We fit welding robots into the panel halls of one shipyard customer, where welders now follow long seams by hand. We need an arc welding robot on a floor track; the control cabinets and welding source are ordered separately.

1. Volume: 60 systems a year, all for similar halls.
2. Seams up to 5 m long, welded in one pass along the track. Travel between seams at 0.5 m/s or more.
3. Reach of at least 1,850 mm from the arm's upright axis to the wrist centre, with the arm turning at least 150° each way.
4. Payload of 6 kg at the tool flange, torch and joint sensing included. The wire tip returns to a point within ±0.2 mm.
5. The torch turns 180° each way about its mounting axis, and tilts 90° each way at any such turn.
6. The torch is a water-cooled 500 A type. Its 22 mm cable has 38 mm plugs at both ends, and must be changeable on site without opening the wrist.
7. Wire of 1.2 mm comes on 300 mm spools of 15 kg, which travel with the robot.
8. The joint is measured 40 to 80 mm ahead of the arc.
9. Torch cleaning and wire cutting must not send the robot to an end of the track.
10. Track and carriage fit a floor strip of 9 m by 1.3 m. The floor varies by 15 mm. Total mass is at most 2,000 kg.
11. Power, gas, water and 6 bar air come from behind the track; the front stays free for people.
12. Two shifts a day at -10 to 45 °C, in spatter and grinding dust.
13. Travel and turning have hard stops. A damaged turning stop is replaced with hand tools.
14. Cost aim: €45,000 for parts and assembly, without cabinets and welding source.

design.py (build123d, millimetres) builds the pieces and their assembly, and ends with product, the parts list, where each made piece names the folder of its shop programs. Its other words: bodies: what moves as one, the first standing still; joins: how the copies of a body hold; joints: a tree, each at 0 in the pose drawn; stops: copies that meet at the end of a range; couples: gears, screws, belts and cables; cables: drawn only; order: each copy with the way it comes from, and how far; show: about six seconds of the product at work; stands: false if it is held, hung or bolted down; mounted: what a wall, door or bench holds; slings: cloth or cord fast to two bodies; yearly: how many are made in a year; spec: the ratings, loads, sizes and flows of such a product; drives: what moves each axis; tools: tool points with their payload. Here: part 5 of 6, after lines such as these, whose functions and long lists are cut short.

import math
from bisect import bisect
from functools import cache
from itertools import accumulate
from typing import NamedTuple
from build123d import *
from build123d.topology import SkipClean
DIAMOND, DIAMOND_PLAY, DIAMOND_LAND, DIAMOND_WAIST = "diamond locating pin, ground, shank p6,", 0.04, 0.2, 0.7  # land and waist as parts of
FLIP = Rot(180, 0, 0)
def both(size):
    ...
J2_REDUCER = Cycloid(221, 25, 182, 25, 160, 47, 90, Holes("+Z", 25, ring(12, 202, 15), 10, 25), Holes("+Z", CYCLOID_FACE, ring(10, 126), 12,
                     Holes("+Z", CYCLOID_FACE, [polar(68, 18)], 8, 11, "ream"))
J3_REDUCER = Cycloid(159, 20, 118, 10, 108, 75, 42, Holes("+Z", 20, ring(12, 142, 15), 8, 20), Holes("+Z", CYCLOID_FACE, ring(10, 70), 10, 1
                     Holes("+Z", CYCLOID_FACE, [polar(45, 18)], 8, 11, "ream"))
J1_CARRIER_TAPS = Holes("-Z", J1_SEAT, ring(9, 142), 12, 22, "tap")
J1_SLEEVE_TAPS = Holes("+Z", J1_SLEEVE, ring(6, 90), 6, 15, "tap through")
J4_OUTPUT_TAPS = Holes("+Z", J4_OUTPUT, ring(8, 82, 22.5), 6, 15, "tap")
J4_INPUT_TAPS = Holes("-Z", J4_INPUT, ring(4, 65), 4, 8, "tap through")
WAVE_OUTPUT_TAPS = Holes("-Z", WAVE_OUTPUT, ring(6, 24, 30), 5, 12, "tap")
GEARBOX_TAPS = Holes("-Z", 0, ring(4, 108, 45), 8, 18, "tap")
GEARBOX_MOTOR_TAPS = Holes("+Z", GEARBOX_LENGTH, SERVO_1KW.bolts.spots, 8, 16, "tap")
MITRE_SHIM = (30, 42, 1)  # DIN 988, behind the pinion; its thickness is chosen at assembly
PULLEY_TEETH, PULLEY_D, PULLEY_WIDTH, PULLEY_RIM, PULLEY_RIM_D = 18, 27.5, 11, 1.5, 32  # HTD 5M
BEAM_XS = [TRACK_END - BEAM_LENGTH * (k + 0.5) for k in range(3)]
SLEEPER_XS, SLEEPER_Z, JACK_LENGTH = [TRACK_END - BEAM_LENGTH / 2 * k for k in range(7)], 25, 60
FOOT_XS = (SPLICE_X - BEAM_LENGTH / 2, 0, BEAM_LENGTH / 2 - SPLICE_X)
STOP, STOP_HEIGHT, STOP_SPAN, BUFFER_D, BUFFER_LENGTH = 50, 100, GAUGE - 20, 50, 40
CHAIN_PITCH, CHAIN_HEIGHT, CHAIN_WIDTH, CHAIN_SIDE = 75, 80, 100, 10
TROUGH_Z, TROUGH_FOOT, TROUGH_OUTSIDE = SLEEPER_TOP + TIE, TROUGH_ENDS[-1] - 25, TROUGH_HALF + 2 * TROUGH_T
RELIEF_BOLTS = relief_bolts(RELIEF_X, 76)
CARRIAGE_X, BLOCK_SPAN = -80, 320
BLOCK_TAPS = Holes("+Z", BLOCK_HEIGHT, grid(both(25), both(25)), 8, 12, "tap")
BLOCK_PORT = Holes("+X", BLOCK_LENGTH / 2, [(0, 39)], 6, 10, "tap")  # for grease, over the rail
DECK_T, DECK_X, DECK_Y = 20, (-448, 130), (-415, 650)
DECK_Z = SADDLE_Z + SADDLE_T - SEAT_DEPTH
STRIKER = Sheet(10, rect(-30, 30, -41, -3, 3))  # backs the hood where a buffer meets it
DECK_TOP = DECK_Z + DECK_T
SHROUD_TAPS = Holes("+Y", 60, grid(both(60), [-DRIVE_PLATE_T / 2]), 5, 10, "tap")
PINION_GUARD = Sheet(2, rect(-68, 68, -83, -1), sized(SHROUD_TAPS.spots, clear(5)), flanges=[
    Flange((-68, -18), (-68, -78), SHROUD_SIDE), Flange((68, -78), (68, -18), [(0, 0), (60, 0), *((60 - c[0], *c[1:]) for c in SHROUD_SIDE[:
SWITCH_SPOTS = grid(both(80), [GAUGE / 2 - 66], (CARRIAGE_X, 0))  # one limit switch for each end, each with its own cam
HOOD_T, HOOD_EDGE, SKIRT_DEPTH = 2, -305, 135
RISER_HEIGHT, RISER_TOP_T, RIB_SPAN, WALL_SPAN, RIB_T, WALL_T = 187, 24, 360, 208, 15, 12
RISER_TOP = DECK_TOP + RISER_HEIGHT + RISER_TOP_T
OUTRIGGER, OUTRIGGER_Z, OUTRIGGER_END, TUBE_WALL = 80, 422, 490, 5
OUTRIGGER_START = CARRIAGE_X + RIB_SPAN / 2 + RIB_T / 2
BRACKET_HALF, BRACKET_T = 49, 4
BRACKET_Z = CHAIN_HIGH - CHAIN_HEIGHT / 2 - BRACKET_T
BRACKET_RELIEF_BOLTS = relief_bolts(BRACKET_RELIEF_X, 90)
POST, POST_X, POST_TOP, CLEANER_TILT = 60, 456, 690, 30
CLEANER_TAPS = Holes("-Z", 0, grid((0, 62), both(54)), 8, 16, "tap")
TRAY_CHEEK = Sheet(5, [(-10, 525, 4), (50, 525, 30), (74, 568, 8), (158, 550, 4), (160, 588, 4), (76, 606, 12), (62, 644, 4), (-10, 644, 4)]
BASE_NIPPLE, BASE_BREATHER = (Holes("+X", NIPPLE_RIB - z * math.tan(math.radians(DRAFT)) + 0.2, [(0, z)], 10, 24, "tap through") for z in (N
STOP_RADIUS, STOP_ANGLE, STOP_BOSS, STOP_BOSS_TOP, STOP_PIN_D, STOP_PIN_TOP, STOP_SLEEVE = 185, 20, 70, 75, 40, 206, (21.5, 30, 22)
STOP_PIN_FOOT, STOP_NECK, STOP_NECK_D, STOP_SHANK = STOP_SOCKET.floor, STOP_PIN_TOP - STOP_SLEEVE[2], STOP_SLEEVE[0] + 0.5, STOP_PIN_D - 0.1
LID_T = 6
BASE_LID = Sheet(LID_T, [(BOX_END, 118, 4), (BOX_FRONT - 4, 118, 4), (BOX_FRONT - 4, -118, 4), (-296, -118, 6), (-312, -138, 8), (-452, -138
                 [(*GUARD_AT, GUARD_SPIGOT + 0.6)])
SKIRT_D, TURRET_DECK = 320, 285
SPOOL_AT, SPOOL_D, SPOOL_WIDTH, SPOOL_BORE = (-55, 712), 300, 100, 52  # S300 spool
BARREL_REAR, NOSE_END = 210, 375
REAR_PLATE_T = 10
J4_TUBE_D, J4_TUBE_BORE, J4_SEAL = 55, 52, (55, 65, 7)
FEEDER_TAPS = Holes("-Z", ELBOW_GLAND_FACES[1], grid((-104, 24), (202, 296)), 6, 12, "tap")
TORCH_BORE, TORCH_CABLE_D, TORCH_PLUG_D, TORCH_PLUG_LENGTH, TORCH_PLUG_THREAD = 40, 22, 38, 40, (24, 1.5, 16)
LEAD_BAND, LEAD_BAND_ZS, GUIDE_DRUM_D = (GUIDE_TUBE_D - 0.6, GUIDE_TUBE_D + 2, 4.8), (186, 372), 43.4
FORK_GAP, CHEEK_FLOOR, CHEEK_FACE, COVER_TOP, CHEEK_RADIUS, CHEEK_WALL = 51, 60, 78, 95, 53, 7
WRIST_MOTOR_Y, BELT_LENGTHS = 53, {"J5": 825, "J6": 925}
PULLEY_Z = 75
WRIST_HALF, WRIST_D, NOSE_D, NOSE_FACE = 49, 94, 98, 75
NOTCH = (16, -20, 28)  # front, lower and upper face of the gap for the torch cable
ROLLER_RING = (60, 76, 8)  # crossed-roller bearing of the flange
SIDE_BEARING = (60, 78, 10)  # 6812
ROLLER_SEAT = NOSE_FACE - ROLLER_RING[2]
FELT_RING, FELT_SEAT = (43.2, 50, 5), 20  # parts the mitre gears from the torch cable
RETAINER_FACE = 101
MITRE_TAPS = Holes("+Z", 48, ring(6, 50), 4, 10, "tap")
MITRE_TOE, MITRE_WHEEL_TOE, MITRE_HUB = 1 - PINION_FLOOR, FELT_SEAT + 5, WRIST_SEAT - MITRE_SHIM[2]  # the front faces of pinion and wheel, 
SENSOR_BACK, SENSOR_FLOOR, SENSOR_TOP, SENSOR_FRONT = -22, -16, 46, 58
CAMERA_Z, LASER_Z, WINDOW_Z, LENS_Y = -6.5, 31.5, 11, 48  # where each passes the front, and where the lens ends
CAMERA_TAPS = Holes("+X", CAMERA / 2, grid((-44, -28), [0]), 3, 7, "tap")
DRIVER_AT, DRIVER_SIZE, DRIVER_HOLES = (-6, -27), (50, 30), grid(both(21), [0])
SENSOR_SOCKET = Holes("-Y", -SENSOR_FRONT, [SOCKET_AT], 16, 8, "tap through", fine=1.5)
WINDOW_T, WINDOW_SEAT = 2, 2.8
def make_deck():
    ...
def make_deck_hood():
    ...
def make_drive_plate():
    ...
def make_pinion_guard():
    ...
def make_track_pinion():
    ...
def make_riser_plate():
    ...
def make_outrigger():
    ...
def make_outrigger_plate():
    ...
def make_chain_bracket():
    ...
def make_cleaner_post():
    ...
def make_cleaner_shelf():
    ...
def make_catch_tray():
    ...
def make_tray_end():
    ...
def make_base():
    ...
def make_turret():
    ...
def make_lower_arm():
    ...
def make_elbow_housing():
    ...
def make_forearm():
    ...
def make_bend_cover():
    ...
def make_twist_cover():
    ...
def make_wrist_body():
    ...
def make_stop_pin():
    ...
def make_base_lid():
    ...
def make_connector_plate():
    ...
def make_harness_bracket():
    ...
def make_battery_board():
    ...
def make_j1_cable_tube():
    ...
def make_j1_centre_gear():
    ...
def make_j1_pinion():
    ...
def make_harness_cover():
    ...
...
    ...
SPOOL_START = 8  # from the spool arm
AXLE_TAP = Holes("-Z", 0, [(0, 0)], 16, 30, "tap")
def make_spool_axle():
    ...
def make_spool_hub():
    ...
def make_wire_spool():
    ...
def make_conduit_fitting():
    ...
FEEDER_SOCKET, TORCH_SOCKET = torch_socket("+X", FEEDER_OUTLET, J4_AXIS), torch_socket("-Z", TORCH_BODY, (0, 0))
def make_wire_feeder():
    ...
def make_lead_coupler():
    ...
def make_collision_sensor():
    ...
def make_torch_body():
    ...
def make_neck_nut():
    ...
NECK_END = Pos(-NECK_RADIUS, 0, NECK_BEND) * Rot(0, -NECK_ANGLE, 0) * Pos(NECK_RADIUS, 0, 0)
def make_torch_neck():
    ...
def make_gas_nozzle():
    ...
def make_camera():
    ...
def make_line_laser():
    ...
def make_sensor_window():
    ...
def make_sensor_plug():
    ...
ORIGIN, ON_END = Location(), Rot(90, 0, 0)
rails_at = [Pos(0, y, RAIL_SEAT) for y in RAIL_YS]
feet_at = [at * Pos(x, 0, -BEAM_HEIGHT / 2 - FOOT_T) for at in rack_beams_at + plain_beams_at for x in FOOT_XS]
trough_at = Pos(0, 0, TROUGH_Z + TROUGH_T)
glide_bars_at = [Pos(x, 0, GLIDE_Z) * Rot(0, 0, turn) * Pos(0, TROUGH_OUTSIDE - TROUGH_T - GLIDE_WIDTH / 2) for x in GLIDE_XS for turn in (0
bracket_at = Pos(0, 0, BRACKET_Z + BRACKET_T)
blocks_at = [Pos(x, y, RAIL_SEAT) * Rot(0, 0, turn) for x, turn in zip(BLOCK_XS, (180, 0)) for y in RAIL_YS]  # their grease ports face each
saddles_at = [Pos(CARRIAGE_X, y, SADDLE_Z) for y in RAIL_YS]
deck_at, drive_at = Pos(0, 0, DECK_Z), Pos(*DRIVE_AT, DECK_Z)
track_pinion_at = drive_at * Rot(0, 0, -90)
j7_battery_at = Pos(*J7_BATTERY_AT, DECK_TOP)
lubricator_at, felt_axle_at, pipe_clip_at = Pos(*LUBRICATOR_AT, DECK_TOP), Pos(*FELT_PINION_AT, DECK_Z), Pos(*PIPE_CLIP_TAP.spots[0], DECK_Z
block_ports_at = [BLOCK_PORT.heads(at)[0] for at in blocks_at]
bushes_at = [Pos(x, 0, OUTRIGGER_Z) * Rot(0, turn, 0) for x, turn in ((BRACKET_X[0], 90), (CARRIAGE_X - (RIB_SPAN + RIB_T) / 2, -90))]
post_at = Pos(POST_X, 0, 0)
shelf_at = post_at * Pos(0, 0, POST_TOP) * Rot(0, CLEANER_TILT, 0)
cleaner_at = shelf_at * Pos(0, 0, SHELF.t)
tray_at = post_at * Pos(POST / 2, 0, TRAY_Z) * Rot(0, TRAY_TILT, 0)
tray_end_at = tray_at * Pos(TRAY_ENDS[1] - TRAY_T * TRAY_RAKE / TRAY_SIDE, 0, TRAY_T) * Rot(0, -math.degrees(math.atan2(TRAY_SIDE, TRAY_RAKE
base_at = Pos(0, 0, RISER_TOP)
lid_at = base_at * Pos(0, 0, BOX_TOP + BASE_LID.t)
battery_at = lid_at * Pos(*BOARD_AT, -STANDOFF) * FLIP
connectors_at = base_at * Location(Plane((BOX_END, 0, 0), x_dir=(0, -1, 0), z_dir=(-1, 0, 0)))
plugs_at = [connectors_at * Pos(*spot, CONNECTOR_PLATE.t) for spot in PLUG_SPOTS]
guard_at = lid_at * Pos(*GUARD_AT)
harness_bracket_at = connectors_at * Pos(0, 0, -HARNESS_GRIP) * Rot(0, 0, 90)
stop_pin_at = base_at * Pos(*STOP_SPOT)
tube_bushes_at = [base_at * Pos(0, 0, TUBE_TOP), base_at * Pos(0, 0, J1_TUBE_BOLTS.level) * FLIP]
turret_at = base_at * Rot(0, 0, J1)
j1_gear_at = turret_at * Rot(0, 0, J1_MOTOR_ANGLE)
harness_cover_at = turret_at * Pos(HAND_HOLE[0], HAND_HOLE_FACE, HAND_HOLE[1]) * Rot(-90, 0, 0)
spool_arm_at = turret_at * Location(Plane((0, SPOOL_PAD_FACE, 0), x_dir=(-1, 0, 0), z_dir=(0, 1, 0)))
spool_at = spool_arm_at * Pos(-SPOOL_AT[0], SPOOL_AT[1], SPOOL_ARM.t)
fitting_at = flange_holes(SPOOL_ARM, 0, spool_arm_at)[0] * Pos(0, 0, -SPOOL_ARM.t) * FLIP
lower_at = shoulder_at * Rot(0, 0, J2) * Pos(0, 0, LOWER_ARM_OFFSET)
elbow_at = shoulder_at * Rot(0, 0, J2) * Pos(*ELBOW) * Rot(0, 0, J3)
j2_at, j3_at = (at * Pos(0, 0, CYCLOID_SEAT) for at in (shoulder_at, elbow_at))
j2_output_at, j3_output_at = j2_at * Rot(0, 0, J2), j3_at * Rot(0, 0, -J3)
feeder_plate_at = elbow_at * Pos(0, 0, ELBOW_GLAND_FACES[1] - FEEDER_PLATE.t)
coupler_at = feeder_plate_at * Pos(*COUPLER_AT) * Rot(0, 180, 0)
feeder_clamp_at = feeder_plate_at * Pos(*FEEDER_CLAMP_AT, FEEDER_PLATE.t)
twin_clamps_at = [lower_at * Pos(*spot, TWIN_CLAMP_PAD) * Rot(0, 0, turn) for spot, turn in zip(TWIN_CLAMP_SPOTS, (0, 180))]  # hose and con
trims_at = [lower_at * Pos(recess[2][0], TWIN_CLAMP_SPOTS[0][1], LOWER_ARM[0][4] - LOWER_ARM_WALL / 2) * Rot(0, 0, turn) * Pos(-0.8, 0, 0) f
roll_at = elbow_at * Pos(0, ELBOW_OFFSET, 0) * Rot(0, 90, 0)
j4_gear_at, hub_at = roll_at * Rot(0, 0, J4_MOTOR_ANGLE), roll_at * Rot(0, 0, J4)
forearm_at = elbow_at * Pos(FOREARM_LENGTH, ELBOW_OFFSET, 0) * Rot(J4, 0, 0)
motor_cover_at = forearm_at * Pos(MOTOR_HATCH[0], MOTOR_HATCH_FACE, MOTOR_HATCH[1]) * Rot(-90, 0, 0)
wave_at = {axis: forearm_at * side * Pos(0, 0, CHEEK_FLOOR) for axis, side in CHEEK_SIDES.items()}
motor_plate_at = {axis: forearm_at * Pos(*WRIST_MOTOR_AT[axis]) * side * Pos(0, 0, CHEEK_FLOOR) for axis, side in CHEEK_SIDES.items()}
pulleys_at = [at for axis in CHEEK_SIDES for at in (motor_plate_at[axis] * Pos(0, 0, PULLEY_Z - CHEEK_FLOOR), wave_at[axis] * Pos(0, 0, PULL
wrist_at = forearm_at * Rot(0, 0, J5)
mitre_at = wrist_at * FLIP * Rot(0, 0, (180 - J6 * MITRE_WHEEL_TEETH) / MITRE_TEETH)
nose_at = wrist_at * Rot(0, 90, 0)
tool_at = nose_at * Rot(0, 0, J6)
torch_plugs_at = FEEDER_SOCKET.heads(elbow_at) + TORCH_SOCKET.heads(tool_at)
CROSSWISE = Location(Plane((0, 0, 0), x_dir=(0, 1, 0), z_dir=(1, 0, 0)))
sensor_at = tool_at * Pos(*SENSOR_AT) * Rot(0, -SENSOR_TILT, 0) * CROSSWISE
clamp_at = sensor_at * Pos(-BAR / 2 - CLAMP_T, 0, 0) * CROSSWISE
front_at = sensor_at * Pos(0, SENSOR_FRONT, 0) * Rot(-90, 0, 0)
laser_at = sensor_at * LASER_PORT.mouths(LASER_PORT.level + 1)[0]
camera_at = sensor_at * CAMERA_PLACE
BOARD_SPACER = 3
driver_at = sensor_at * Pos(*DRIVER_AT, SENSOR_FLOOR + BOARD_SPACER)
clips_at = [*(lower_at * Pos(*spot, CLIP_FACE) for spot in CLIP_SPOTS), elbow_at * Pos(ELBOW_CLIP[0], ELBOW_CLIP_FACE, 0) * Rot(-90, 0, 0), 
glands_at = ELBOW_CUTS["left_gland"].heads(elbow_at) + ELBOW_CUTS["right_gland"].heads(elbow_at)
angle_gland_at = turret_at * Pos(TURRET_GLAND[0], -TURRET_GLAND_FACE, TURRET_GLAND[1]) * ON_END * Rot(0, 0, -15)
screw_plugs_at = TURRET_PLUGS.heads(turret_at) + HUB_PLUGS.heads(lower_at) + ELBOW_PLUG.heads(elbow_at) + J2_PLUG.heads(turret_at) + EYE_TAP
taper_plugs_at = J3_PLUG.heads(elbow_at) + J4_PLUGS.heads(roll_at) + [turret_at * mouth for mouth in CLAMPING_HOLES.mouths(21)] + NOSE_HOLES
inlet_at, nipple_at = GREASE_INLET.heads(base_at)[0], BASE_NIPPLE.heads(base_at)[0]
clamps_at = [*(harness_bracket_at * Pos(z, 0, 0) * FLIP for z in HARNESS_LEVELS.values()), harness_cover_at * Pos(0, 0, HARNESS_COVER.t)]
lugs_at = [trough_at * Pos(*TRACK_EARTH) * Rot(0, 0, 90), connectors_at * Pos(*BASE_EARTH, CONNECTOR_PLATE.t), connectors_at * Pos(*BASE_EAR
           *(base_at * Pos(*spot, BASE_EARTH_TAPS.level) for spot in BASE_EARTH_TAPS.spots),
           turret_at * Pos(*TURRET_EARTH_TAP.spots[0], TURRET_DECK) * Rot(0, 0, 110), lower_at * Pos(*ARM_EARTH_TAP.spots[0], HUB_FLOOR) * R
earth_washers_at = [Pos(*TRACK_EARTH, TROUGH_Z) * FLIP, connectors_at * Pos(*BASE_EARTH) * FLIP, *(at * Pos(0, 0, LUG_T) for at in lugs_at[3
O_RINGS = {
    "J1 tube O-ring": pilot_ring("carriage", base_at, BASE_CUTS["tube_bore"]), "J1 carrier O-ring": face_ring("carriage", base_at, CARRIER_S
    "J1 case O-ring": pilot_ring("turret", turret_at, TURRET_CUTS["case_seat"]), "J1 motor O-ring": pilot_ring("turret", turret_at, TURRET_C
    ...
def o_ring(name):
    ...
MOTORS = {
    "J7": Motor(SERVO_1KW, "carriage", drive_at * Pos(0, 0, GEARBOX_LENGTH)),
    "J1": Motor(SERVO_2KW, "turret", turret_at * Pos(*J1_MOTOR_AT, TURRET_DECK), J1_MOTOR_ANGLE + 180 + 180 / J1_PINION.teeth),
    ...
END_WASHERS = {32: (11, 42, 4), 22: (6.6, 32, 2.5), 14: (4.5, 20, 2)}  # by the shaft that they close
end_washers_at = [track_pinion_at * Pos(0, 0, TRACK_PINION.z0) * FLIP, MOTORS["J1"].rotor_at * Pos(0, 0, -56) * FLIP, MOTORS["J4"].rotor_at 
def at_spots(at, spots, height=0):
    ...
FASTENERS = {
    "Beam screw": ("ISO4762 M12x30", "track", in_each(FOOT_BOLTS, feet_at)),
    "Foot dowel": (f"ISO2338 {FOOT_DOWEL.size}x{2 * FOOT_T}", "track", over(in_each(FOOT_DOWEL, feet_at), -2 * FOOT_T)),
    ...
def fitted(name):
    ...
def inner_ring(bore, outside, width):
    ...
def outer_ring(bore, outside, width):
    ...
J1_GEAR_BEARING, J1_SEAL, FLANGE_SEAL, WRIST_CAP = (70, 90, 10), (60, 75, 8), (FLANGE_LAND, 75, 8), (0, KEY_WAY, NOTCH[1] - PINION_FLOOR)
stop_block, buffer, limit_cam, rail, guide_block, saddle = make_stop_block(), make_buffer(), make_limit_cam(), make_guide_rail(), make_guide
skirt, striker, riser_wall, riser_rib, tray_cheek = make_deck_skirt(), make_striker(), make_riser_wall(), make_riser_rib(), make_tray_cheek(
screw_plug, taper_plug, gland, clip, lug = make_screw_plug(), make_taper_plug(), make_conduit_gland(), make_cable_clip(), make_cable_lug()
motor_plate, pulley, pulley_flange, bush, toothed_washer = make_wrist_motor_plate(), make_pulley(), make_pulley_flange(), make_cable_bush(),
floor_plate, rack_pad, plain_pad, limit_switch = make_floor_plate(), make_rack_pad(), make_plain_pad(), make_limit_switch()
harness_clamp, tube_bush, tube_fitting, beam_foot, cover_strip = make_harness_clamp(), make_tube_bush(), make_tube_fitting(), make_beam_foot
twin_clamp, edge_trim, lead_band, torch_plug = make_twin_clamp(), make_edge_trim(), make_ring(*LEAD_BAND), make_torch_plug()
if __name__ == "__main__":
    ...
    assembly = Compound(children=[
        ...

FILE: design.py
        trough_at * make_strain_relief(RELIEF_BOLTS, CHAIN_HEIGHT / 2, 1),  # Strain relief-1
        *[at * rail for at in rails_at],  # Guide rail
        *[at * cover_strip for at in rails_at],  # Cover strip
        rails_at[1] * make_rack(),  # Rack-1
        ON_END * make_drag_chain(),  # Drag chain-1
        *[at * guide_block for at in blocks_at],  # Guide block
        *[at * saddle for at in saddles_at],  # Saddle
        deck_at * make_deck(),  # Deck-1
        *[Pos(DECK_X[0] - STRIKER.t, y, DECK_TOP) * CROSSWISE * striker for y in both(STOP_SPAN / 2)],  # Striker
        Pos(0, 0, DECK_TOP + HOOD_T) * FLIP * make_deck_hood(),  # Deck hood-1
        *[Pos(0, y, DECK_Z) * ON_END * skirt for y in (DECK_Y[0], DECK_Y[1] + HOOD_T)],  # Deck skirt
        *[at * limit_switch for at in at_spots(deck_at, SWITCH_SPOTS)],  # Limit switch
        j7_battery_at * make_battery_box(),  # Battery box-1
        lubricator_at * make_lubricator(),  # Lubricator-1
        felt_axle_at * make_felt_pinion_axle(),  # Felt pinion axle-1
        felt_axle_at * Rot(0, 0, -90) * make_felt_pinion(),  # Felt pinion-1
        pipe_clip_at * make_pipe_clip(),  # Pipe clip-1
        drive_at * make_drive_plate(),  # Drive plate-1
        drive_at * Pos(0, SHROUD_TAPS.level + PINION_GUARD.t, 0) * ON_END * make_pinion_guard(),  # Pinion guard-1
        drive_at * make_gearbox_case(),  # Gearbox case-1
        drive_at * make_gearbox_input(),  # Gearbox input-1
        track_pinion_at * make_gearbox_output(),  # Gearbox output-1
        track_pinion_at * make_track_pinion(),  # Track pinion-1
        end_washers_at[0] * make_ring(*END_WASHERS[32]),  # Track end washer-1
        end_washers_at[1] * make_ring(*END_WASHERS[22]),  # Shaft end washer-1
        *[Pos(CARRIAGE_X, y + WALL_T / 2, DECK_TOP) * ON_END * riser_wall for y in both(WALL_SPAN / 2)],  # Riser wall
        *[Pos(CARRIAGE_X + x + RIB_T / 2, 0, RISER_TOP - RISER_TOP_T) * CROSSWISE * FLIP * riser_rib for x in both(RIB_SPAN / 2)],  # Riser rib
        base_at * make_riser_plate(),  # Riser plate-1
        Pos((OUTRIGGER_START + OUTRIGGER_END) / 2, 0, OUTRIGGER_Z) * make_outrigger(),  # Outrigger-1
        Pos(OUTRIGGER_END, 0, OUTRIGGER_Z) * CROSSWISE * make_outrigger_plate(),  # Outrigger plate-1
        Pos(0, 0, BRACKET_Z) * make_chain_bracket(),  # Chain bracket-1
        bracket_at * make_strain_relief(BRACKET_RELIEF_BOLTS, OUTRIGGER_Z - BRACKET_Z - BRACKET_T, -1),  # Bracket relief-1
        post_at * make_cleaner_post(),  # Cleaner post-1
        shelf_at * make_cleaner_shelf(),  # Cleaner shelf-1
        *[post_at * Pos(0, y, 0) * ON_END * tray_cheek for y in (-POST / 2, POST / 2 + TRAY_CHEEK.t)],  # Tray cheek
        tray_at * make_catch_tray(),  # Catch tray-1
        tray_end_at * make_tray_end(),  # Tray end-1
        post_at * make_sprayer(),  # Sprayer-1
        cleaner_at * make_torch_cleaner(),  # Torch cleaner-1
        base_at * make_base(),  # Base-1
        nipple_at * make_grease_nipple(),  # Grease nipple-1
        BASE_BREATHER.heads(base_at)[0] * make_breather(),  # Breather-1
        stop_pin_at * make_stop_pin(),  # Stop pin-1
        stop_pin_at * Pos(0, 0, STOP_NECK) * make_ring(*STOP_SLEEVE),  # Stop sleeve-1
        *[at * tube_fitting for at in (inlet_at, *block_ports_at)],  # Tube fitting
        lid_at * Pos(0, 0, -BASE_LID.t) * make_base_lid(),  # Base lid-1
        battery_at * make_battery_board(),  # Battery board-1
        connectors_at * make_connector_plate(),  # Connector plate-1
        harness_bracket_at * make_harness_bracket(),  # Harness bracket-1
        plugs_at[0] * make_socket(POWER_CONTACTS),  # Power socket-1
        plugs_at[1] * make_socket(SIGNAL_CONTACTS),  # Signal socket-1
        plugs_at[0] * make_plug_hood(0),  # Power plug-1
        plugs_at[1] * make_plug_hood(1),  # Signal plug-1
        *[at * lug for at in lugs_at],  # Earth lug
        *[at * toothed_washer for at in earth_washers_at],  # Toothed washer
        guard_at * make_hose_guard(),  # Hose guard-1
        guard_at * Pos(0, 0, -LID_T) * make_guard_clamp(),  # Guard clamp-1
        base_at * make_j1_cable_tube(),  # J1 cable tube-1
        *[at * tube_bush for at in tube_bushes_at],  # Tube bush
        base_at * make_j1_carrier(),  # J1 carrier-1
        turret_at * make_j1_case(),  # J1 case-1
        *[turret_at * Pos(0, 0, z) * make_ring(168 + RUN, 186, 14) for z in J1_BEARINGS],  # J1 main bearing
        j1_gear_at * make_j1_sleeve(),  # J1 sleeve-1
        j1_gear_at * make_j1_centre_gear(),  # J1 centre gear-1
        j1_gear_at * Pos(0, 0, 269) * inner_ring(*J1_GEAR_BEARING),  # J1 gear bearing inner-1
        turret_at * Pos(0, 0, 269) * outer_ring(*J1_GEAR_BEARING),  # J1 gear bearing outer-1
        turret_at * Pos(0, 0, 282) * make_ring(*J1_SEAL),  # J1 seal-1
        MOTORS["J1"].rotor_at * make_j1_pinion(),  # J1 pinion-1
        turret_at * make_turret(),  # Turret-1
        harness_cover_at * make_harness_cover(),  # Harness cover-1
        turret_at * Pos(0, 0, TURRET_DECK) * make_motor_guard(),  # Motor guard-1
        turret_at * make_junction_box(),  # Junction box-1
        spool_arm_at * make_spool_arm(),  # Spool arm-1
        fitting_at * make_conduit_fitting(),  # Conduit fitting-1
        spool_at * make_spool_axle(),  # Spool axle-1
        spool_at * make_spool_hub(),  # Spool hub-1
        spool_at * make_wire_spool(),  # Wire spool-1
        spool_at * Pos(0, 0, SPOOL_START + SPOOL_WIDTH) * make_ring(48, 80, 12),  # Spool nut-1
        j2_at * make_cycloid_case(J2_REDUCER),  # J2 case-1
        *[j2_at * Pos(0, 0, z) * cycloid_bearing(J2_REDUCER) for z in cycloid_bearings(J2_REDUCER)],  # J2 main bearing
        j2_at * make_input_gear(J2_REDUCER),  # J2 input gear-1
        j2_output_at * make_cycloid_output(J2_REDUCER),  # J2 output-1
        lower_at * make_lower_arm(),  # Lower arm-1
        *[at * twin_clamp for at in twin_clamps_at],  # Twin clamp
        *[at * edge_trim for at in trims_at],  # Edge trim
        j3_at * make_cycloid_case(J3_REDUCER),  # J3 case-1
        *[j3_at * Pos(0, 0, z) * cycloid_bearing(J3_REDUCER) for z in cycloid_bearings(J3_REDUCER)],  # J3 main bearing
        j3_at * make_input_gear(J3_REDUCER),  # J3 input gear-1
        j3_output_at * make_cycloid_output(J3_REDUCER),  # J3 output-1
        elbow_at * make_elbow_housing(),  # Elbow housing-1
        feeder_plate_at * make_feeder_plate(),  # Feeder plate-1
        elbow_at * make_wire_feeder(),  # Wire feeder-1
        feeder_clamp_at * make_feeder_clamp(),  # Feeder clamp-1
        *[at * torch_plug for at in torch_plugs_at],  # Torch plug
        coupler_at * make_lead_coupler(),  # Lead coupler-1
        roll_at * make_j4_motor_plate(),  # J4 motor plate-1
        roll_at * Pos(0, 0, BARREL_REAR - REAR_PLATE_T) * make_ring(*J4_SEAL),  # J4 seal-1
        MOTORS["J4"].rotor_at * make_j4_pinion(),  # J4 pinion-1
        end_washers_at[2] * make_ring(*END_WASHERS[14]),  # J4 end washer-1
        j4_gear_at * make_j4_gear(),  # J4 gear-1
        j4_gear_at * make_j4_input(),  # J4 wave generator-1
        roll_at * make_j4_case(),  # J4 case-1
        roll_at * Pos(0, 0, 308) * make_ring(96 + RUN, 112, 14),  # J4 roller ring-1
        hub_at * make_j4_output(),  # J4 output-1
        hub_at * make_j4_hub(),  # J4 hub-1
        hub_at * make_j4_cable_tube(),  # J4 cable tube-1
        hub_at * make_guide_tube(),  # Guide tube-1
        *[hub_at * Pos(0, 0, z) * lead_band for z in LEAD_BAND_ZS],  # Lead band
        forearm_at * make_forearm(),  # Forearm-1
        forearm_at * make_bend_cover(),  # Bend cover-1
        forearm_at * make_twist_cover(),  # Twist cover-1
        motor_cover_at * make_motor_cover(),  # Motor cover-1
        *[at * motor_plate for at in motor_plate_at.values()],  # Wrist motor plate
        *[at * pulley for at in pulleys_at],  # Pulley
        *[at * Pos(0, 0, PULLEY_WIDTH) * pulley_flange for at in pulleys_at],  # Pulley flange
        forearm_at * Pos(0, 0, PULLEY_Z + PULLEY_WIDTH / 2) * make_belt("J5"),  # J5 belt-1
        forearm_at * Pos(0, 0, -PULLEY_Z - PULLEY_WIDTH / 2) * make_belt("J6"),  # J6 belt-1
        wave_at["J5"] * make_wave_case(),  # J5 case-1
        wave_at["J5"] * Pos(0, 0, -18) * make_ring(40 + RUN, 54, 8),  # J5 roller ring-1
        wave_at["J5"] * make_wave_input(),  # J5 wave generator-1
        wrist_at * Pos(0, 0, CHEEK_FLOOR) * make_wave_output(),  # J5 output-1
        wave_at["J6"] * make_wave_case(),  # J6 case-1
        wave_at["J6"] * Pos(0, 0, -18) * make_ring(40 + RUN, 54, 8),  # J6 roller ring-1
        wave_at["J6"] * make_wave_input(),  # J6 wave generator-1
        mitre_at * Pos(0, 0, CHEEK_FLOOR) * make_wave_output(),  # J6 output-1
        mitre_at * make_mitre_pinion(),  # Mitre pinion-1

        mitre_at * Pos(0, 0, MITRE_HUB) * make_ring(*MITRE_SHIM),  # Mitre shim-1
        wrist_at * make_wrist_body(),  # Wrist body-1
        wrist_at * Pos(0, 0, -WRIST_HALF) * inner_ring(*SIDE_BEARING),  # Side bearing inner-1
        wrist_at * Pos(0, 0, -WRIST_HALF) * outer_ring(*SIDE_BEARING),  # Side bearing outer-1
        wrist_at * Pos(0, 0, NOTCH[1] - WRIST_CAP[2]) * make_ring(*WRIST_CAP),  # Sealing cap-1
        nose_at * make_cable_guide(),  # Cable guide-1
        nose_at * Pos(0, 0, FELT_SEAT + 1) * make_ring(*FELT_RING),  # Felt ring-1
        nose_at * make_bearing_retainer(),  # Bearing retainer-1
        nose_at * Pos(0, 0, RETAINER_FACE - FLANGE_SEAL[2]) * make_ring(*FLANGE_SEAL),  # Flange seal-1
        nose_at * Pos(0, 0, ROLLER_SEAT) * outer_ring(*ROLLER_RING),  # Flange bearing outer-1
        tool_at * Pos(0, 0, ROLLER_SEAT) * inner_ring(*ROLLER_RING),  # Flange bearing inner-1
        tool_at * make_mesh_spacer(),  # Mesh spacer-1
        tool_at * make_mitre_wheel(),  # Mitre wheel-1
        tool_at * make_tool_flange(),  # Tool flange-1
        tool_at * make_torch_mount(),  # Torch mount-1
        tool_at * make_collision_sensor(),  # Collision sensor-1
        tool_at * make_torch_body(),  # Torch body-1
        tool_at * make_neck_nut(),  # Neck nut-1
        tool_at * make_torch_neck(),  # Torch neck-1
        tool_at * NECK_END * make_gas_nozzle(),  # Gas nozzle-1
        tool_at * make_sensor_bar(),  # Sensor bar-1
        clamp_at * make_sensor_clamp(),  # Sensor clamp-1
        sensor_at * make_sensor_housing(),  # Sensor housing-1
        sensor_at * Pos(0, 0, SENSOR_TOP) * make_sensor_lid(),  # Sensor lid-1
        camera_at * make_camera(),  # Camera-1
        camera_at * make_camera_block(),  # Camera block-1
        laser_at * make_line_laser(),  # Line laser-1
        front_at * Pos(0, -WINDOW_Z, -WINDOW_SEAT) * make_window_gasket(),  # Window gasket-1
        front_at * Pos(0, -WINDOW_Z) * make_sensor_window(),  # Sensor window-1
        front_at * make_spatter_shield(),  # Spatter shield-1
        driver_at * make_laser_board(),  # Laser board-1
        *[at * make_ring(3.2, 6, BOARD_SPACER) for at in at_spots(driver_at, DRIVER_HOLES, -BOARD_SPACER)],  # Board spacer
        SENSOR_SOCKET.heads(sensor_at)[0] * make_sensor_plug(),  # Sensor plug-1
        *[at * gland for at in glands_at],  # Conduit gland
        angle_gland_at * make_angle_gland(),  # Angle gland-1
        *[at * bush for at in bushes_at],  # Cable bush
        *[at * harness_clamp for at in clamps_at],  # Harness clamp
        *[at * clip for at in clips_at],  # Cable clip
        *[at * screw_plug for at in screw_plugs_at],  # Screw plug
        *[at * taper_plug for at in taper_plugs_at],  # Taper plug
        o_ring("J1 tube O-ring"),  # J1 tube O-ring-1
        o_ring("J1 carrier O-ring"),  # J1 carrier O-ring-1
        o_ring("J1 case O-ring"),  # J1 case O-ring-1
        o_ring("J1 motor O-ring"),  # J1 motor O-ring-1
        o_ring("J2 case O-ring"),  # J2 case O-ring-1
        o_ring("J2 motor O-ring"),  # J2 motor O-ring-1
        o_ring("J2 output O-ring"),  # J2 output O-ring-1
        o_ring("J3 output O-ring"),  # J3 output O-ring-1
        o_ring("J3 case O-ring"),  # J3 case O-ring-1
        o_ring("J3 motor O-ring"),  # J3 motor O-ring-1
        o_ring("J4 case O-ring"),  # J4 case O-ring-1
        o_ring("J4 output O-ring"),  # J4 output O-ring-1
        o_ring("J4 tube O-ring"),  # J4 tube O-ring-1
        MOTORS["J7"].at * make_stator(MOTORS["J7"].servo),  # J7 stator-1
        MOTORS["J7"].at * make_brake(MOTORS["J7"].servo),  # J7 brake-1
        MOTORS["J7"].at * make_encoder(MOTORS["J7"].servo),  # J7 encoder-1
        MOTORS["J7"].rotor_at * make_rotor(MOTORS["J7"].servo),  # J7 rotor-1
        MOTORS["J1"].at * make_stator(MOTORS["J1"].servo),  # J1 stator-1
        MOTORS["J1"].at * make_brake(MOTORS["J1"].servo),  # J1 brake-1
        MOTORS["J1"].at * make_encoder(MOTORS["J1"].servo),  # J1 encoder-1
        MOTORS["J1"].rotor_at * make_rotor(MOTORS["J1"].servo),  # J1 rotor-1
        MOTORS["J2"].at * make_stator(MOTORS["J2"].servo),  # J2 stator-1
        MOTORS["J2"].at * make_brake(MOTORS["J2"].servo),  # J2 brake-1
        MOTORS["J2"].at * make_encoder(MOTORS["J2"].servo),  # J2 encoder-1
        MOTORS["J2"].rotor_at * make_rotor(MOTORS["J2"].servo),  # J2 rotor-1
        MOTORS["J3"].at * make_stator(MOTORS["J3"].servo),  # J3 stator-1
        MOTORS["J3"].at * make_brake(MOTORS["J3"].servo),  # J3 brake-1
        MOTORS["J3"].at * make_encoder(MOTORS["J3"].servo),  # J3 encoder-1
        MOTORS["J3"].rotor_at * make_rotor(MOTORS["J3"].servo),  # J3 rotor-1
        MOTORS["J4"].at * make_stator(MOTORS["J4"].servo),  # J4 stator-1
        MOTORS["J4"].at * make_brake(MOTORS["J4"].servo),  # J4 brake-1
        MOTORS["J4"].at * make_encoder(MOTORS["J4"].servo),  # J4 encoder-1
        MOTORS["J4"].rotor_at * make_rotor(MOTORS["J4"].servo),  # J4 rotor-1
        MOTORS["J5"].at * make_stator(MOTORS["J5"].servo),  # J5 stator-1
        MOTORS["J5"].at * make_brake(MOTORS["J5"].servo),  # J5 brake-1
        MOTORS["J5"].at * make_encoder(MOTORS["J5"].servo),  # J5 encoder-1
        MOTORS["J5"].rotor_at * make_rotor(MOTORS["J5"].servo),  # J5 rotor-1
        MOTORS["J6"].at * make_stator(MOTORS["J6"].servo),  # J6 stator-1
        MOTORS["J6"].at * make_brake(MOTORS["J6"].servo),  # J6 brake-1
        MOTORS["J6"].at * make_encoder(MOTORS["J6"].servo),  # J6 encoder-1
        MOTORS["J6"].rotor_at * make_rotor(MOTORS["J6"].servo),  # J6 rotor-1
        *fitted("Beam screw"),  # Beam screw
        *fitted("Foot dowel"),  # Foot dowel
        *fitted("Jack screw"),  # Jack screw
        *fitted("Jack nut"),  # Jack nut
        *fitted("Trough screw"),  # Trough screw
        *fitted("Glide screw"),  # Glide screw
        *fitted("Foot nut"),  # Foot nut
        *fitted("Relief screw"),  # Relief screw
        *fitted("Relief nut"),  # Relief nut
        *fitted("Rail screw"),  # Rail screw
        *fitted("Rack screw"),  # Rack screw
        *fitted("Anchor screw"),  # Anchor screw
        *fitted("Anchor nut"),  # Anchor nut
        *fitted("Track earth screw"),  # Track earth screw
        *fitted("Track earth nut"),  # Track earth nut
        *fitted("Chain screw"),  # Chain screw
        *fitted("Chain nut"),  # Chain nut
        *fitted("Bracket relief screw"),  # Bracket relief screw
        *fitted("Bracket relief nut"),  # Bracket relief nut
        *fitted("Lubricator screw"),  # Lubricator screw
        *fitted("Pipe clip screw"),  # Pipe clip screw
        *fitted("Saddle screw"),  # Saddle screw
        *fitted("Deck washer"),  # Deck washer
        *fitted("Deck bolt"),  # Deck bolt
        *fitted("Hood screw"),  # Hood screw
        *fitted("Skirt screw"),  # Skirt screw
        *fitted("Gearbox screw"),  # Gearbox screw
        *fitted("Pinion guard screw"),  # Pinion guard screw
        *fitted("Drive washer"),  # Drive washer
        *fitted("Drive screw"),  # Drive screw
        *fitted("Track pinion screw"),  # Track pinion screw
        *fitted("Battery box screw"),  # Battery box screw
        *fitted("Cleaner screw"),  # Cleaner screw
        *fitted("Sprayer screw"),  # Sprayer screw
        *fitted("Tray screw"),  # Tray screw
        *fitted("Base dowel"),  # Base dowel
        *fitted("Base washer"),  # Base washer
        *fitted("Base bolt"),  # Base bolt
        *fitted("Carrier screw"),  # Carrier screw
        *fitted("Carrier dowel"),  # Carrier dowel
        *fitted("Stop pin screw"),  # Stop pin screw
        *fitted("J1 tube screw"),  # J1 tube screw
        *fitted("Standoff"),  # Standoff
        *fitted("Battery board screw"),  # Battery board screw
        *fitted("Lid screw"),  # Lid screw
        *fitted("Connector plate screw"),  # Connector plate screw
        *fitted("Base earth screw"),  # Base earth screw
        *fitted("Base earth nut"),  # Base earth nut
        *fitted("Boss earth screw"),  # Boss earth screw
        *fitted("Turret earth screw"),  # Turret earth screw
        *fitted("Arm earth screw"),  # Arm earth screw
        *fitted("Socket screw"),  # Socket screw
        *fitted("Hose guard screw"),  # Hose guard screw
        *fitted("J1 case screw"),  # J1 case screw
        *fitted("J1 gear screw"),  # J1 gear screw
        *fitted("J1 pinion screw"),  # J1 pinion screw
        *fitted("Motor guard screw"),  # Motor guard screw
        *fitted("Harness cover screw"),  # Harness cover screw
        *fitted("Turret blanking screw"),  # Turret blanking screw
        *fitted("Junction box screw"),  # Junction box screw
        *fitted("Spool arm screw"),  # Spool arm screw
        *fitted("Spool axle bolt"),  # Spool axle bolt
        *fitted("Fitting nut"),  # Fitting nut
        *fitted("J2 case screw"),  # J2 case screw
        *fitted("J2 draw screw"),  # J2 draw screw
        *fitted("J2 output screw"),  # J2 output screw
        *fitted("J3 output screw"),  # J3 output screw
        *fitted("J2 dowel"),  # J2 dowel
        *fitted("J3 dowel"),  # J3 dowel
        *fitted("Twin clamp screw"),  # Twin clamp screw
        *fitted("Arm clip screw"),  # Arm clip screw
        *fitted("J3 case screw"),  # J3 case screw
        *fitted("J3 draw screw"),  # J3 draw screw
        *fitted("Elbow clip screw"),  # Elbow clip screw
        *fitted("Elbow blanking screw"),  # Elbow blanking screw
        *fitted("Coupler screw"),  # Coupler screw
        *fitted("Feeder plate screw"),  # Feeder plate screw
        *fitted("Feeder screw"),  # Feeder screw
        *fitted("Feeder clamp screw"),  # Feeder clamp screw
        *fitted("J4 case screw"),  # J4 case screw
        *fitted("J4 plate screw"),  # J4 plate screw
        *fitted("J4 plate dowel"),  # J4 plate dowel
        *fitted("J4 plate diamond pin"),  # J4 plate diamond pin
        *fitted("J4 gear screw"),  # J4 gear screw
        *fitted("J4 pinion screw"),  # J4 pinion screw
        *fitted("J4 hub screw"),  # J4 hub screw
        *fitted("J4 output dowel"),  # J4 output dowel
        *fitted("Forearm dowel"),  # Forearm dowel
        *fitted("J4 tube screw"),  # J4 tube screw
        *fitted("Forearm screw"),  # Forearm screw
        *fitted("Forearm clip screw"),  # Forearm clip screw
        *fitted("Motor cover screw"),  # Motor cover screw
        *fitted("J5 case screw"),  # J5 case screw
        *fitted("J6 case screw"),  # J6 case screw
        *fitted("Motor plate screw"),  # Motor plate screw
        *fitted("Cover screw"),  # Cover screw
        *fitted("Pulley screw"),  # Pulley screw
        *fitted("Wrist screw"),  # Wrist screw
        *fitted("Wrist dowel"),  # Wrist dowel
        *fitted("Retainer screw"),  # Retainer screw
        *fitted("Mitre pinion screw"),  # Mitre pinion screw
        *fitted("Flange screw"),  # Flange screw
        *fitted("Flange dowel"),  # Flange dowel
        *fitted("Mount screw"),  # Mount screw
        *fitted("Torch screw"),  # Torch screw
        *fitted("Bar screw"),  # Bar screw
        *fitted("Clamp screw"),  # Clamp screw
        *fitted("Sensor screw"),  # Sensor screw
        *fitted("Camera screw"),  # Camera screw
        *fitted("Laser board screw"),  # Laser board screw
        *fitted("Sensor lid screw"),  # Sensor lid screw
        *fitted("Shield screw"),  # Shield screw
        *fitted("J7 motor screw"),  # J7 motor screw
        *fitted("J1 motor screw"),  # J1 motor screw
        *fitted("J2 motor screw"),  # J2 motor screw
        *fitted("J3 motor screw"),  # J3 motor screw
        *fitted("J4 motor screw"),  # J4 motor screw
        *fitted("J5 motor screw"),  # J5 motor screw
        *fitted("J6 motor screw"),  # J6 motor screw
    ])

# ---------------------------------------------------------------- product

ORANGE, DARK, WHITE, BLACK = "#c4502c paint", "#2b3036 paint", "#e4e4de paint", "black paint"
STEEL, GEAR_STEEL, ALLOY, CAST_ALLOY = "mild steel S235", "alloy steel 42CrMo4", "aluminium 6061-T6", "aluminium A356"
COUNTS = {"Sleeper": 7, "Cross tie": 7, "Floor plate": 14, "Beam foot": len(feet_at), "Glide bar": len(glide_bars_at), "Tube fitting": 1 + len(block_ports_at),
          **dict.fromkeys(("Rack beam", "Plain beam", "Rack pad", "Plain pad", "Harness clamp"), 3), **dict.fromkeys(("Beam cap", "Stop block", "Buffer", "Guide block", "Pulley", "Pulley flange"), 4),
          **dict.fromkeys(("Limit cam", "Limit switch", "Guide rail", "Saddle", "Deck skirt", "Riser wall", "Riser rib", "Striker", "Tray cheek", "Conduit gland",
                           "J1 main bearing", "J2 main bearing", "J3 main bearing", "Wrist motor plate", "Board spacer", "Cable bush", "Tube bush", "Cover strip",
                           "Twin clamp", "Edge trim", "Lead band", "Torch plug", "Glide trough"), 2),
          **{name: len(places) for name, (_, _, places) in FASTENERS.items()}}


def every(names):
    """All copies of the pieces in a list that commas divide; a name that has its number stands for that copy."""
    names = [name.strip() for name in names.split(",")]
    return [copy for name in names for copy in ([name] if name.rpartition("-")[2].isdigit() else [f"{name}-{k + 1}" for k in range(COUNTS.get(name, 1))])]


def made(material, finish, names):
    return {name: {"folder": name.lower().replace(" ", "_"), "material": material, "finish": finish} for name in names.split(", ")}


def bought(name, article, grams, finish="steel", material="steel", threads=()):
    return {name: {"bought": article, "grams": grams, "finish": finish, "material": material} | ({"threads": list(threads)} if threads else {})}


def unit(article, *parts):
    return {name: entry for part in parts for name, entry in bought(part[0], article, *part[1:]).items()}


def stud(d, pitch, length, start=0):
    return [{"male": True, "d": d, "pitch": pitch, "from": [0, 0, start], "to": [0, 0, start - length]}]


def tapped(*holes):
    return "steel", "steel", [thread for each in holes for thread in each.threads()]


def servo_unit(axis):
    servo = MOTORS[axis].servo
    oil_seal = "shaft oil seal, " if axis in ("J1", "J2", "J3", "J4") else ""  # these shafts stand in grease rooms: a lip seal in the flange keeps it off winding and brake
    return unit(f"AC servo motor 200 V {servo.rating} with {oil_seal}24 V brake and absolute encoder", (f"{axis} stator", 0.58 * servo.grams, BLACK, "aluminium"), (f"{axis} brake", 0.17 * servo.grams, BLACK),
                (f"{axis} encoder", 0.04 * servo.grams, "black plastic", "PA6"), (f"{axis} rotor", 0.21 * servo.grams, *tapped(*[servo.end_hole] * bool(servo.draw))))


def cycloid_unit(axis, reducer, article, grams):
    return unit(article, (f"{axis} case", 0.36 * grams), (f"{axis} main bearing", 0.04 * grams), (f"{axis} input gear", 0.04 * grams), (f"{axis} output", 0.52 * grams, *tapped(reducer.output_taps)))


def wave_unit(axis, ratio):
    return unit(f"strain wave reducer unit size 17, {ratio}:1, with input shaft and crossed-roller output bearing", (f"{axis} case", 340), (f"{axis} roller ring", 60), (f"{axis} wave generator", 90),
                (f"{axis} output", 190, *tapped(WAVE_OUTPUT_TAPS)))


RUBBER = ("black rubber", "rubber NBR")
PIECES = {
    **made(STEEL, ORANGE, "Sleeper, Floor plate, Rack beam, Plain beam, Rack pad, Plain pad, Cross tie, Beam cap, Stop block, Limit cam, Anchor trough, Chain trough"),
    **made(STEEL, DARK, "Deck, Striker, Deck hood, Deck skirt, Pinion guard, Riser wall, Riser rib, Riser plate, Outrigger, Outrigger plate, Chain bracket, Cleaner post, Cleaner shelf, Tray cheek"),
    **made(STEEL, BLACK, "Base lid, Connector plate, Harness bracket, Spool arm"), **made(ALLOY, BLACK, "Feeder plate"), **made(STEEL, WHITE, "Motor guard"),
    **made(STEEL, "blackened steel", "Saddle, Drive plate, Wrist motor plate"), **made("stainless steel 304", "stainless steel", "Catch tray, Tray end, Sensor clamp, Spatter shield"),
    **made("ductile iron", BLACK, "Base"), **made("ductile iron", WHITE, "Turret, Lower arm"), **made(CAST_ALLOY, WHITE, "Elbow housing, Forearm, Bend cover, Twist cover, Wrist body"),
    **made(GEAR_STEEL, "steel", "Track pinion, J1 pinion, J1 centre gear, J4 pinion, J4 gear"), **made("steel C45", "blackened steel", "J1 cable tube, J4 cable tube, Mesh spacer, Tool flange"),
    **made(ALLOY, WHITE, "J4 motor plate, J4 hub, Bearing retainer"), **made(ALLOY, "aluminium", "Pulley, Torch mount, Sensor bar"), **made(ALLOY, BLACK, "Sensor housing"),
    **made("aluminium 5052-H32", WHITE, "Harness cover, Motor cover"), **made("acetal (POM)", "black plastic", "Cable guide"),
    **made("aluminium 5052-H32", BLACK, "Sensor lid"), **made("silicone", "black rubber", "Window gasket"), **made("FR4", "green plastic", "Battery board, Laser board"),
    **made(STEEL, ORANGE, "Beam foot"), **made("structural steel S355", "blackened steel", "Stop pin"), **made("PA12", "black plastic", "Guide tube"), **made(ALLOY, "aluminium", "Camera block"),
    **made(STEEL, ORANGE, "Glide trough, Landing trough"), **made("UHMW-PE", "black plastic", "Glide bar"),
    **{name: {"bought": article} | ({"finish": "steel", "material": "steel"} if article.startswith(DIAMOND) else {}) for name, (article, _, _) in FASTENERS.items()},
    **{name: entry for axis in MOTORS for name, entry in servo_unit(axis).items()},
    **bought("Guide rail", "profile guide rail size 35, 6480 long, grooved for a cover strip", 40000), **bought("Cover strip", "self-adhesive rail cover strip 20 x 0.5, 6480 long", 510, "stainless steel", "stainless steel"),
    **bought("Guide block", "ball guide block size 35 with end seals and metal scrapers", 1450, *tapped(BLOCK_TAPS, BLOCK_PORT)),
    **bought("Lubricator", "automatic lubricator 24 V 0.3 A with 250 cm3 cartridge and five-way distributor", 1100, "black plastic", "PA6"), **bought("Pipe clip", "twin clip for 4 mm pipes", 3, "black plastic", "PA6"),
    **unit("felt lubricating pinion module 3, 18 teeth, on its hollow axle", ("Felt pinion axle", 130, "steel", "steel", stud(10, 1.5, FELT_AXLE_STUD, FELT_AXLE_STUD)), ("Felt pinion", 25, "grey felt", "felt")),
    **bought("Rack", "hardened rack module 3, 29 x 29, 6290 long in butted lengths", 36000), **bought("Buffer", "rubber buffer 50 x 40 with M10 stud, 90 J", 130, *RUBBER, stud(10, 1.5, 22)),
    **bought("Drag chain", "energy chain 80 x 100 for gliding travel, pitch 75, with separators, shelves and end brackets", 9800, "#22252b plastic", "PA6"),
    **bought("Limit switch", "inductive proximity switch M18, range 8, 24 V", 80, "brass", "brass", stud(18, 1, 63, DECK_T)),
    **bought("Levelling foot", "levelling foot M10 x 140", 160, "zinc steel", "steel", stud(10, 1.5, 110, TROUGH_Z + 15)),
    **bought("Trough grommet", "rubber edge grommet for a 200 x 88 cut-out in 2 mm sheet", 17, *RUBBER),
    **bought("Strain relief", "stacked cable clamp for an energy chain 100 wide, 76 high", 130, "black plastic", "PA6"),
    **bought("Bracket relief", "stacked cable clamp for an energy chain 100 wide, 90 high", 160, "black plastic", "PA6"),
    **bought("Battery box", "in-line encoder battery box with 3.6 V lithium cell", 60, "black plastic", "ABS"),
    **unit("planetary gearbox size 120, 16:1, 260 N m", ("Gearbox case", 5200, *tapped(GEARBOX_TAPS, GEARBOX_MOTOR_TAPS)), ("Gearbox input", 700), ("Gearbox output", 2400, *tapped(GEARBOX_END_HOLE))),
    **bought("Track end washer", "shaft end washer 11 x 42 x 4", 40), **bought("Shaft end washer", "shaft end washer 6.6 x 32 x 2.5", 15), **bought("J4 end washer", "shaft end washer 4.5 x 20 x 2", 5),
    **bought("Sprayer", "anti-spatter sprayer with bottle", 650, "aluminium", "aluminium"),
    **bought("Torch cleaner", "pneumatic torch cleaning station with wire cutter, 24 V, 6 bar", 10600, "#62a0aa paint", "aluminium", CLEANER_TAPS.threads()),
    **bought("Grease nipple", "bulkhead grease nipple M10 with cap and tube tail", 24, "brass", "brass", stud(10, 1.5, 12)), **bought("Tube fitting", "push-in fitting M6 for 4 mm tube", 7, "brass", "brass", stud(6, 1, 8)),
    **bought("Breather", "sintered breather M10", 10, "brass", "brass", stud(10, 1.5, 8)), **bought("Stop sleeve", "rubber buffer sleeve 22 x 30 x 22", 9, *RUBBER),
    **bought("Screw plug", "screw plug M10 with bonded seal", 9, "zinc steel", "steel", stud(10, 1.5, 9)), **bought("Taper plug", "taper plug M10 with sealant", 4, "zinc steel", "steel", stud(10, 1.5, 9, -1)),
    **{name: entry for kind, poles in (("Power", "400 V, 4 x 70 A, 6 x 40 A, 32 x 10 A and earth"), ("Signal", "250 V, 72 x 10 A and earth"))
       for part, case, grams in (("socket", "housing", 380), ("plug", "side-entry hood", 520))
       for name, entry in bought(f"{kind} {part}", f"multipole {part} size 24 B, {poles}, in its {case}", grams, "grey paint", "aluminium").items()},
    **bought("Earth lug", "ring lug for M6, to 16 mm2", 9, "copper", "copper"), **bought("Toothed washer", "toothed lock washer DIN 6798 A 6.4", 0.4, "zinc steel"),
    **bought("Hose guard", "corrugated conduit 36 with flanged fitting", 260, "black plastic", "PA6"), **bought("Junction box", "junction box 114 x 76 x 58 with terminals", 380, BLACK, "aluminium"),
    **bought("Guard clamp", "split hose clamp 32 with threaded inserts", 120, "black plastic", "PA6", GUARD_CLAMP_TAPS.threads()), **bought("Feeder clamp", "hose clamp DIN 3015, 32", 60, "black plastic", "PP"),
    **bought("Twin clamp", "twin hose clamp 32 and 36 with tapped cover plate", 110, "black plastic", "PP", TWIN_CLAMP_TAP.threads()), **bought("Edge trim", "rubber edge trim for 8, 62 long", 7, *RUBBER),
    **bought("Conduit gland", "split conduit gland M32 with sealing insert", 45, "black plastic", "PA6", stud(32, 1.5, 12)), **bought("Angle gland", "split conduit gland M32 with sealing insert and swivel elbow", 80, "black plastic", "PA6", stud(32, 1.5, 12)),
    **bought("Cable clip", "saddle clip 20", 14, "black plastic", "PA6"), **bought("Cable bush", "ribbed cable grommet for a 68 hole", 10, *RUBBER),
    **bought("Harness clamp", "split rubber strain relief grommet for a 36 hole", 14, *RUBBER), **bought("Tube bush", "flanged plastic bush 45 x 50 x 15", 9, "black plastic", "PA6"),
    **bought("Lead band", "cable band 4.8 wide", 1, "black plastic", "PA6"), **bought("Torch plug", "central plug 38 of the torch cable, 500 A, water-cooled", 140, "brass", "brass", stud(*TORCH_PLUG_THREAD)),
    **bought("Lead coupler", "coupler block with four keyed circular connectors, 250 V 5 A", 70, "black plastic", "PA6"),
    **bought("Conduit fitting", "insulating wire conduit connector M16", 10, "black plastic", "PA6", stud(16, 1.5, 16)),
    **unit("spool hub with friction brake", ("Spool axle", 650, *tapped(AXLE_TAP)), ("Spool hub", 240, "black plastic", "PA6", stud(48, 3, 14, SPOOL_START + SPOOL_WIDTH + 12))),
    **bought("Spool nut", "spool nut M48", 45, "black plastic", "PA6", [{"male": False, "d": 48, "pitch": 3, "from": [0, 0, 0], "to": [0, 0, 12]}]),
    **bought("Wire spool", "S300 spool with 15 kg of 1.2 mm welding wire", 15700, "#9a9c98 plastic", "PS"),
    **bought("Wire feeder", "four-roll robot wire feeder, 42 V, with gas valve and insulated drive", 4800, BLACK, "aluminium", FEEDER_TAPS.threads() + FEEDER_SOCKET.threads()),
    **unit("hollow cycloidal reducer 980 N m, 36.75:1, with main bearings", ("J1 carrier", 10200, *tapped(J1_CARRIER_TAPS)), ("J1 case", 6800), ("J1 main bearing", 550), ("J1 sleeve", 1100, *tapped(J1_SLEEVE_TAPS))),
    **cycloid_unit("J2", J2_REDUCER, "cycloidal reducer 1225 N m, 121:1, with main bearings", 13900), **cycloid_unit("J3", J3_REDUCER, "cycloidal reducer 412 N m, 105:1, with main bearings", 6300),
    **{name: {"bought": f"ORING {bore}x{cord}"} for name, (bore, cord, _, _) in O_RINGS.items()},
    **unit("large-bore strain wave reducer unit, bore 56, 50:1, with crossed-roller output bearing", ("J4 case", 2300), ("J4 roller ring", 280), ("J4 wave generator", 600, *tapped(J4_INPUT_TAPS)),
           ("J4 output", 1200, *tapped(J4_OUTPUT_TAPS))),
    **wave_unit("J5", 100), **wave_unit("J6", 50),
    **unit("ball bearing 6814, 70 x 90 x 10", ("J1 gear bearing inner", 62), ("J1 gear bearing outer", 72)), **unit("ball bearing 6812 2RS, 60 x 78 x 10", ("Side bearing inner", 48), ("Side bearing outer", 56)),
    **unit("crossed-roller bearing 60 x 76 x 8", ("Flange bearing inner", 42), ("Flange bearing outer", 48)),
    **bought("J1 seal", "lip seal 60 x 75 x 8", 20, *RUBBER), **bought("Flange seal", "lip seal 65 x 75 x 8", 15, *RUBBER), **bought("J4 seal", "lip seal 55 x 65 x 7", 12, *RUBBER),
    **bought("Sealing cap", "sealing cap 30 x 5", 6, *RUBBER), **bought("Felt ring", "felt ring 44 x 50 x 5", 1, "grey felt", "felt"),
    **{name: entry for axis, length in BELT_LENGTHS.items() for name, entry in bought(f"{axis} belt", f"timing belt HTD {length}-5M-9", length // 28, "black rubber", "rubber CR").items()},
    **bought("Pulley flange", "pressed flange for timing pulleys, 20 x 32 x 0.5, zinc plated", 2, "zinc steel"),
    **bought("Mitre pinion", "ground bevel gear of a lapped pair, module 1.5, 38 teeth, with spigot", 170), **bought("Mitre shim", "shim ring DIN 988 30 x 42 x 1", 5),
    **bought("Mitre wheel", "ground bevel gear of a lapped pair, module 1.5, 44 teeth, bore 40", 350, *tapped(MITRE_TAPS)),
    **unit("water-cooled MIG robot torch 500 A with collision sensor", ("Collision sensor", 850, "aluminium", "aluminium"), ("Torch body", 600, "black plastic", "PA6", TORCH_SOCKET.threads()), ("Neck nut", 120, "#c02438 plastic", "PA6"),
           ("Torch neck", 750, "stainless steel", "stainless steel"), ("Gas nozzle", 70, "copper", "copper")),
    **bought("Camera", "Ethernet vision sensor 24 x 24 with lens and filter, 12 to 24 V 3 W", 60, BLACK, "aluminium", CAMERA_TAPS.threads()),
    **bought("Line laser", "line laser module M10, 660 nm, 5 V 120 mA", 13, "brass", "brass", stud(10, 1, 8)), **bought("Sensor window", "protective glass 60 x 26 x 2", 8, "clear", "glass"),
    **bought("Board spacer", "spacer 3.2 x 6 x 3", 0.07, "white plastic", "PA6"), **bought("Sensor plug", "12-pole circular plug and socket M16", 45, "black plastic", "brass", stud(16, 1.5, 8))}

BODIES = {body: every(names) for body, names in {
    "track": "Sleeper, Floor plate, Rack beam, Plain beam, Rack pad, Plain pad, Cross tie, Beam cap, Stop block, Buffer, Limit cam, Anchor trough, Chain trough, Levelling foot, Strain relief,"
             "Landing trough, Glide trough, Glide bar, Trough grommet, Beam foot, Guide rail, Cover strip, Rack, Drag chain, Earth lug-1, Toothed washer-1",
    "carriage": "Guide block, Saddle, Deck, Striker, Deck hood, Deck skirt, Limit switch, Battery box, Drive plate, Pinion guard, Gearbox case, Riser wall, Riser rib, Riser plate, Outrigger, Outrigger plate,"
                "Chain bracket, Cleaner post, Cleaner shelf, Tray cheek, Catch tray, Tray end, Sprayer, Torch cleaner, Base, Grease nipple, Breather, Stop pin, Stop sleeve, Tube fitting, Base lid, Battery board,"
                "Connector plate, Harness bracket, Power socket, Signal socket, Power plug, Signal plug, Earth lug-2, Earth lug-3, Earth lug-4, Earth lug-5, Toothed washer-2, Toothed washer-3, Toothed washer-4,"
                "Hose guard, Guard clamp, J1 cable tube, Tube bush, J1 carrier, Cable bush, Harness clamp-1, Harness clamp-2, Bracket relief, Lubricator, Felt pinion axle, Pipe clip",
    "felt pinion": "Felt pinion",
    "track pinion": "Gearbox output, Track pinion, Track end washer", "J7 rotor": "J7 rotor, Gearbox input",
    "turret": "Turret, J1 case, J1 main bearing, J1 gear bearing outer, J1 seal, Harness cover, Harness clamp-3, Motor guard, Junction box, Spool arm, Conduit fitting, Spool axle, J2 case, J2 main bearing,"
              "Angle gland, Earth lug-6, Toothed washer-5, Screw plug-1, Screw plug-2, Screw plug-6, Taper plug-4, Taper plug-5",
    "J1 gear": "J1 sleeve, J1 centre gear, J1 gear bearing inner", "J1 rotor": "J1 rotor, J1 pinion, Shaft end washer", "J2 rotor": "J2 rotor, J2 input gear", "spool": "Spool hub, Wire spool, Spool nut",
    "lower arm": "Lower arm, Twin clamp, Edge trim, J2 output, J3 output, Cable clip-1, Cable clip-2, Cable clip-3, Earth lug-7, Toothed washer-6, Screw plug-3, Screw plug-4",
    "elbow": "Elbow housing, J3 case, J3 main bearing, Feeder plate, Wire feeder, Feeder clamp, Torch plug-1, Lead coupler, J4 motor plate, J4 seal, J4 case, J4 roller ring, Conduit gland, Cable clip-4,"
             "Screw plug-5, Screw plug-7, Taper plug-1, Taper plug-2, Taper plug-3, Taper plug-6, Taper plug-7, Taper plug-8",
    "J3 rotor": "J3 rotor, J3 input gear", "J4 gear": "J4 gear, J4 wave generator", "J4 rotor": "J4 rotor, J4 pinion, J4 end washer",
    "forearm": "Forearm, J4 output, J4 hub, J4 cable tube, Guide tube, Lead band, Bend cover, Twist cover, Motor cover, Wrist motor plate, J5 belt, J6 belt, J5 case, J5 roller ring, J6 case, J6 roller ring, Side bearing inner, Cable clip-5",
    "J5 rotor": "J5 rotor, Pulley-1, Pulley flange-1, Pulley screw-1", "J5 input": "J5 wave generator, Pulley-2, Pulley flange-2, Pulley screw-2",
    "J6 rotor": "J6 rotor, Pulley-3, Pulley flange-3, Pulley screw-3", "J6 input": "J6 wave generator, Pulley-4, Pulley flange-4, Pulley screw-4",
    "wrist": "Wrist body, J5 output, Side bearing outer, Sealing cap, Cable guide, Felt ring, Bearing retainer, Flange seal, Flange bearing outer", "mitre pinion": "Mitre pinion, Mitre shim, J6 output",
    "flange": "Tool flange, Flange bearing inner, Mesh spacer, Mitre wheel, Torch mount, Collision sensor, Torch plug-2, Torch body, Neck nut, Torch neck, Gas nozzle, Sensor bar, Sensor clamp, Sensor housing,"
              "Sensor lid, Camera, Camera block, Line laser, Window gasket, Sensor window, Spatter shield, Laser board, Board spacer, Sensor plug"}.items()}
for name, (_, carrier, _) in FASTENERS.items():
    BODIES.get(carrier, []).extend(every(name))
for name, (_, _, carrier, _) in O_RINGS.items():
    BODIES[carrier] += every(name)
for name, motor in MOTORS.items():
    BODIES[motor.body] += every(f"{name} stator, {name} brake, {name} encoder")


def joined(how, first, others):
    return [[a, b, how] for a in every(first) for b in every(others)]

JOINS = [
    *([f"Sleeper-{k + 1}", f"Cross tie-{k + 1}", "weld"] for k in range(len(SLEEPER_XS))),
    *([f"{side} beam-{k + 1}", f"{side} pad-{k + 1}", "weld"] for side in ("Rack", "Plain") for k in range(len(BEAM_XS))),  # stitched on both sides
    *([beam, f"Beam foot-{k * len(FOOT_XS) + n + 1}", "weld"] for k, beam in enumerate(every("Rack beam, Plain beam")) for n in range(len(FOOT_XS))),
    *([*pair, "press"] for pair in zip(every("Beam foot"), every("Foot dowel"))), *([*pair, "glue"] for pair in zip(every("Guide rail"), every("Cover strip"))),
    *joined("weld", "Plain beam-1", "Beam cap-1"), *joined("weld", "Plain pad-1", "Stop block-3"), *joined("weld", "Rack beam-1", "Beam cap-2, Limit cam-2"), *joined("weld", "Rack pad-1", "Stop block-4"),
    *joined("weld", "Plain beam-3", "Beam cap-3"), *joined("weld", "Plain pad-3", "Stop block-1"), *joined("weld", "Rack beam-3", "Beam cap-4, Limit cam-1"), *joined("weld", "Rack pad-3", "Stop block-2"),
    *joined("weld", "Catch tray", "Tray end"), *joined("weld", "Connector plate", "Harness bracket"),
    *joined("weld", "Deck, Riser plate", "Riser wall, Riser rib"), *joined("weld", "Outrigger", "Riser rib-2, Outrigger plate, Cleaner post"),
    *joined("weld", "Outrigger plate", "Chain bracket"), *joined("weld", "Cleaner post", "Cleaner shelf, Tray cheek"), *joined("weld", "Deck", "Striker"),
    *joined("press", "Base lid", "Standoff"), *joined("press", "Turret", "J1 seal"), *joined("press", "J1 centre gear", "J1 gear bearing inner"),
    *joined("press", "J4 motor plate", "J4 seal"), *joined("press", "Wrist body", "Side bearing outer, Sealing cap, Cable guide"), *joined("press", "Gearbox output", "Track pinion"),
    *joined("press", "J6 case", "Side bearing inner"),  # a push fit, free to float along the axis
    *joined("press", "Bearing retainer", "Flange seal"), *joined("press", "Riser plate", "Base dowel"), *joined("press", "Tool flange", "Flange dowel"),
    *joined("press", "Outrigger plate", "Cable bush-1"), *joined("press", "Riser rib-1", "Cable bush-2"), *joined("press", "J1 cable tube", "Tube bush"),
    *joined("press", "Harness bracket", "Harness clamp-1, Harness clamp-2"), *joined("press", "Harness cover", "Harness clamp-3"), *joined("glue", "Lower arm", "Edge trim"),
    *joined("tie", "Guide tube", "Lead band"), *([*pair, "stake"] for pair in zip(every("Pulley"), every("Pulley flange"))),
    *joined("press", "Base", "Carrier dowel"), *joined("press", "Stop pin", "Stop sleeve"), *joined("press", "Lower arm", "J2 dowel, J3 dowel"), *joined("press", "Elbow housing", "J4 plate dowel, J4 plate diamond pin"),
    *joined("press", "J4 hub", "J4 output dowel, Forearm dowel"), *joined("press", "Wrist body", "Wrist dowel"),
    *joined("snap", "Anchor trough", "Trough grommet"),
    *joined("snap", "Power socket", "Power plug"), *joined("snap", "Signal socket", "Signal plug")]  # locked by the housings' levers


def spot(at, where=(0, 0, 0)):
    return tuple((at * Pos(*where)).position)


def heading(at, way=(0, 0, 1)):
    return tuple(Vector(spot(at, way)) - at.position)


def hinge(name, on, moves, at, limits=None, drawn=0, **words):
    """A hinge about the z axis of at; limits are the axis's own angles, of which the pose as drawn is one."""
    return {"name": name, "type": "hinge", "on": on, "moves": moves, "at": spot(at), "axis": heading(at), **({"range": [end - drawn for end in limits]} if limits else {}), **words}
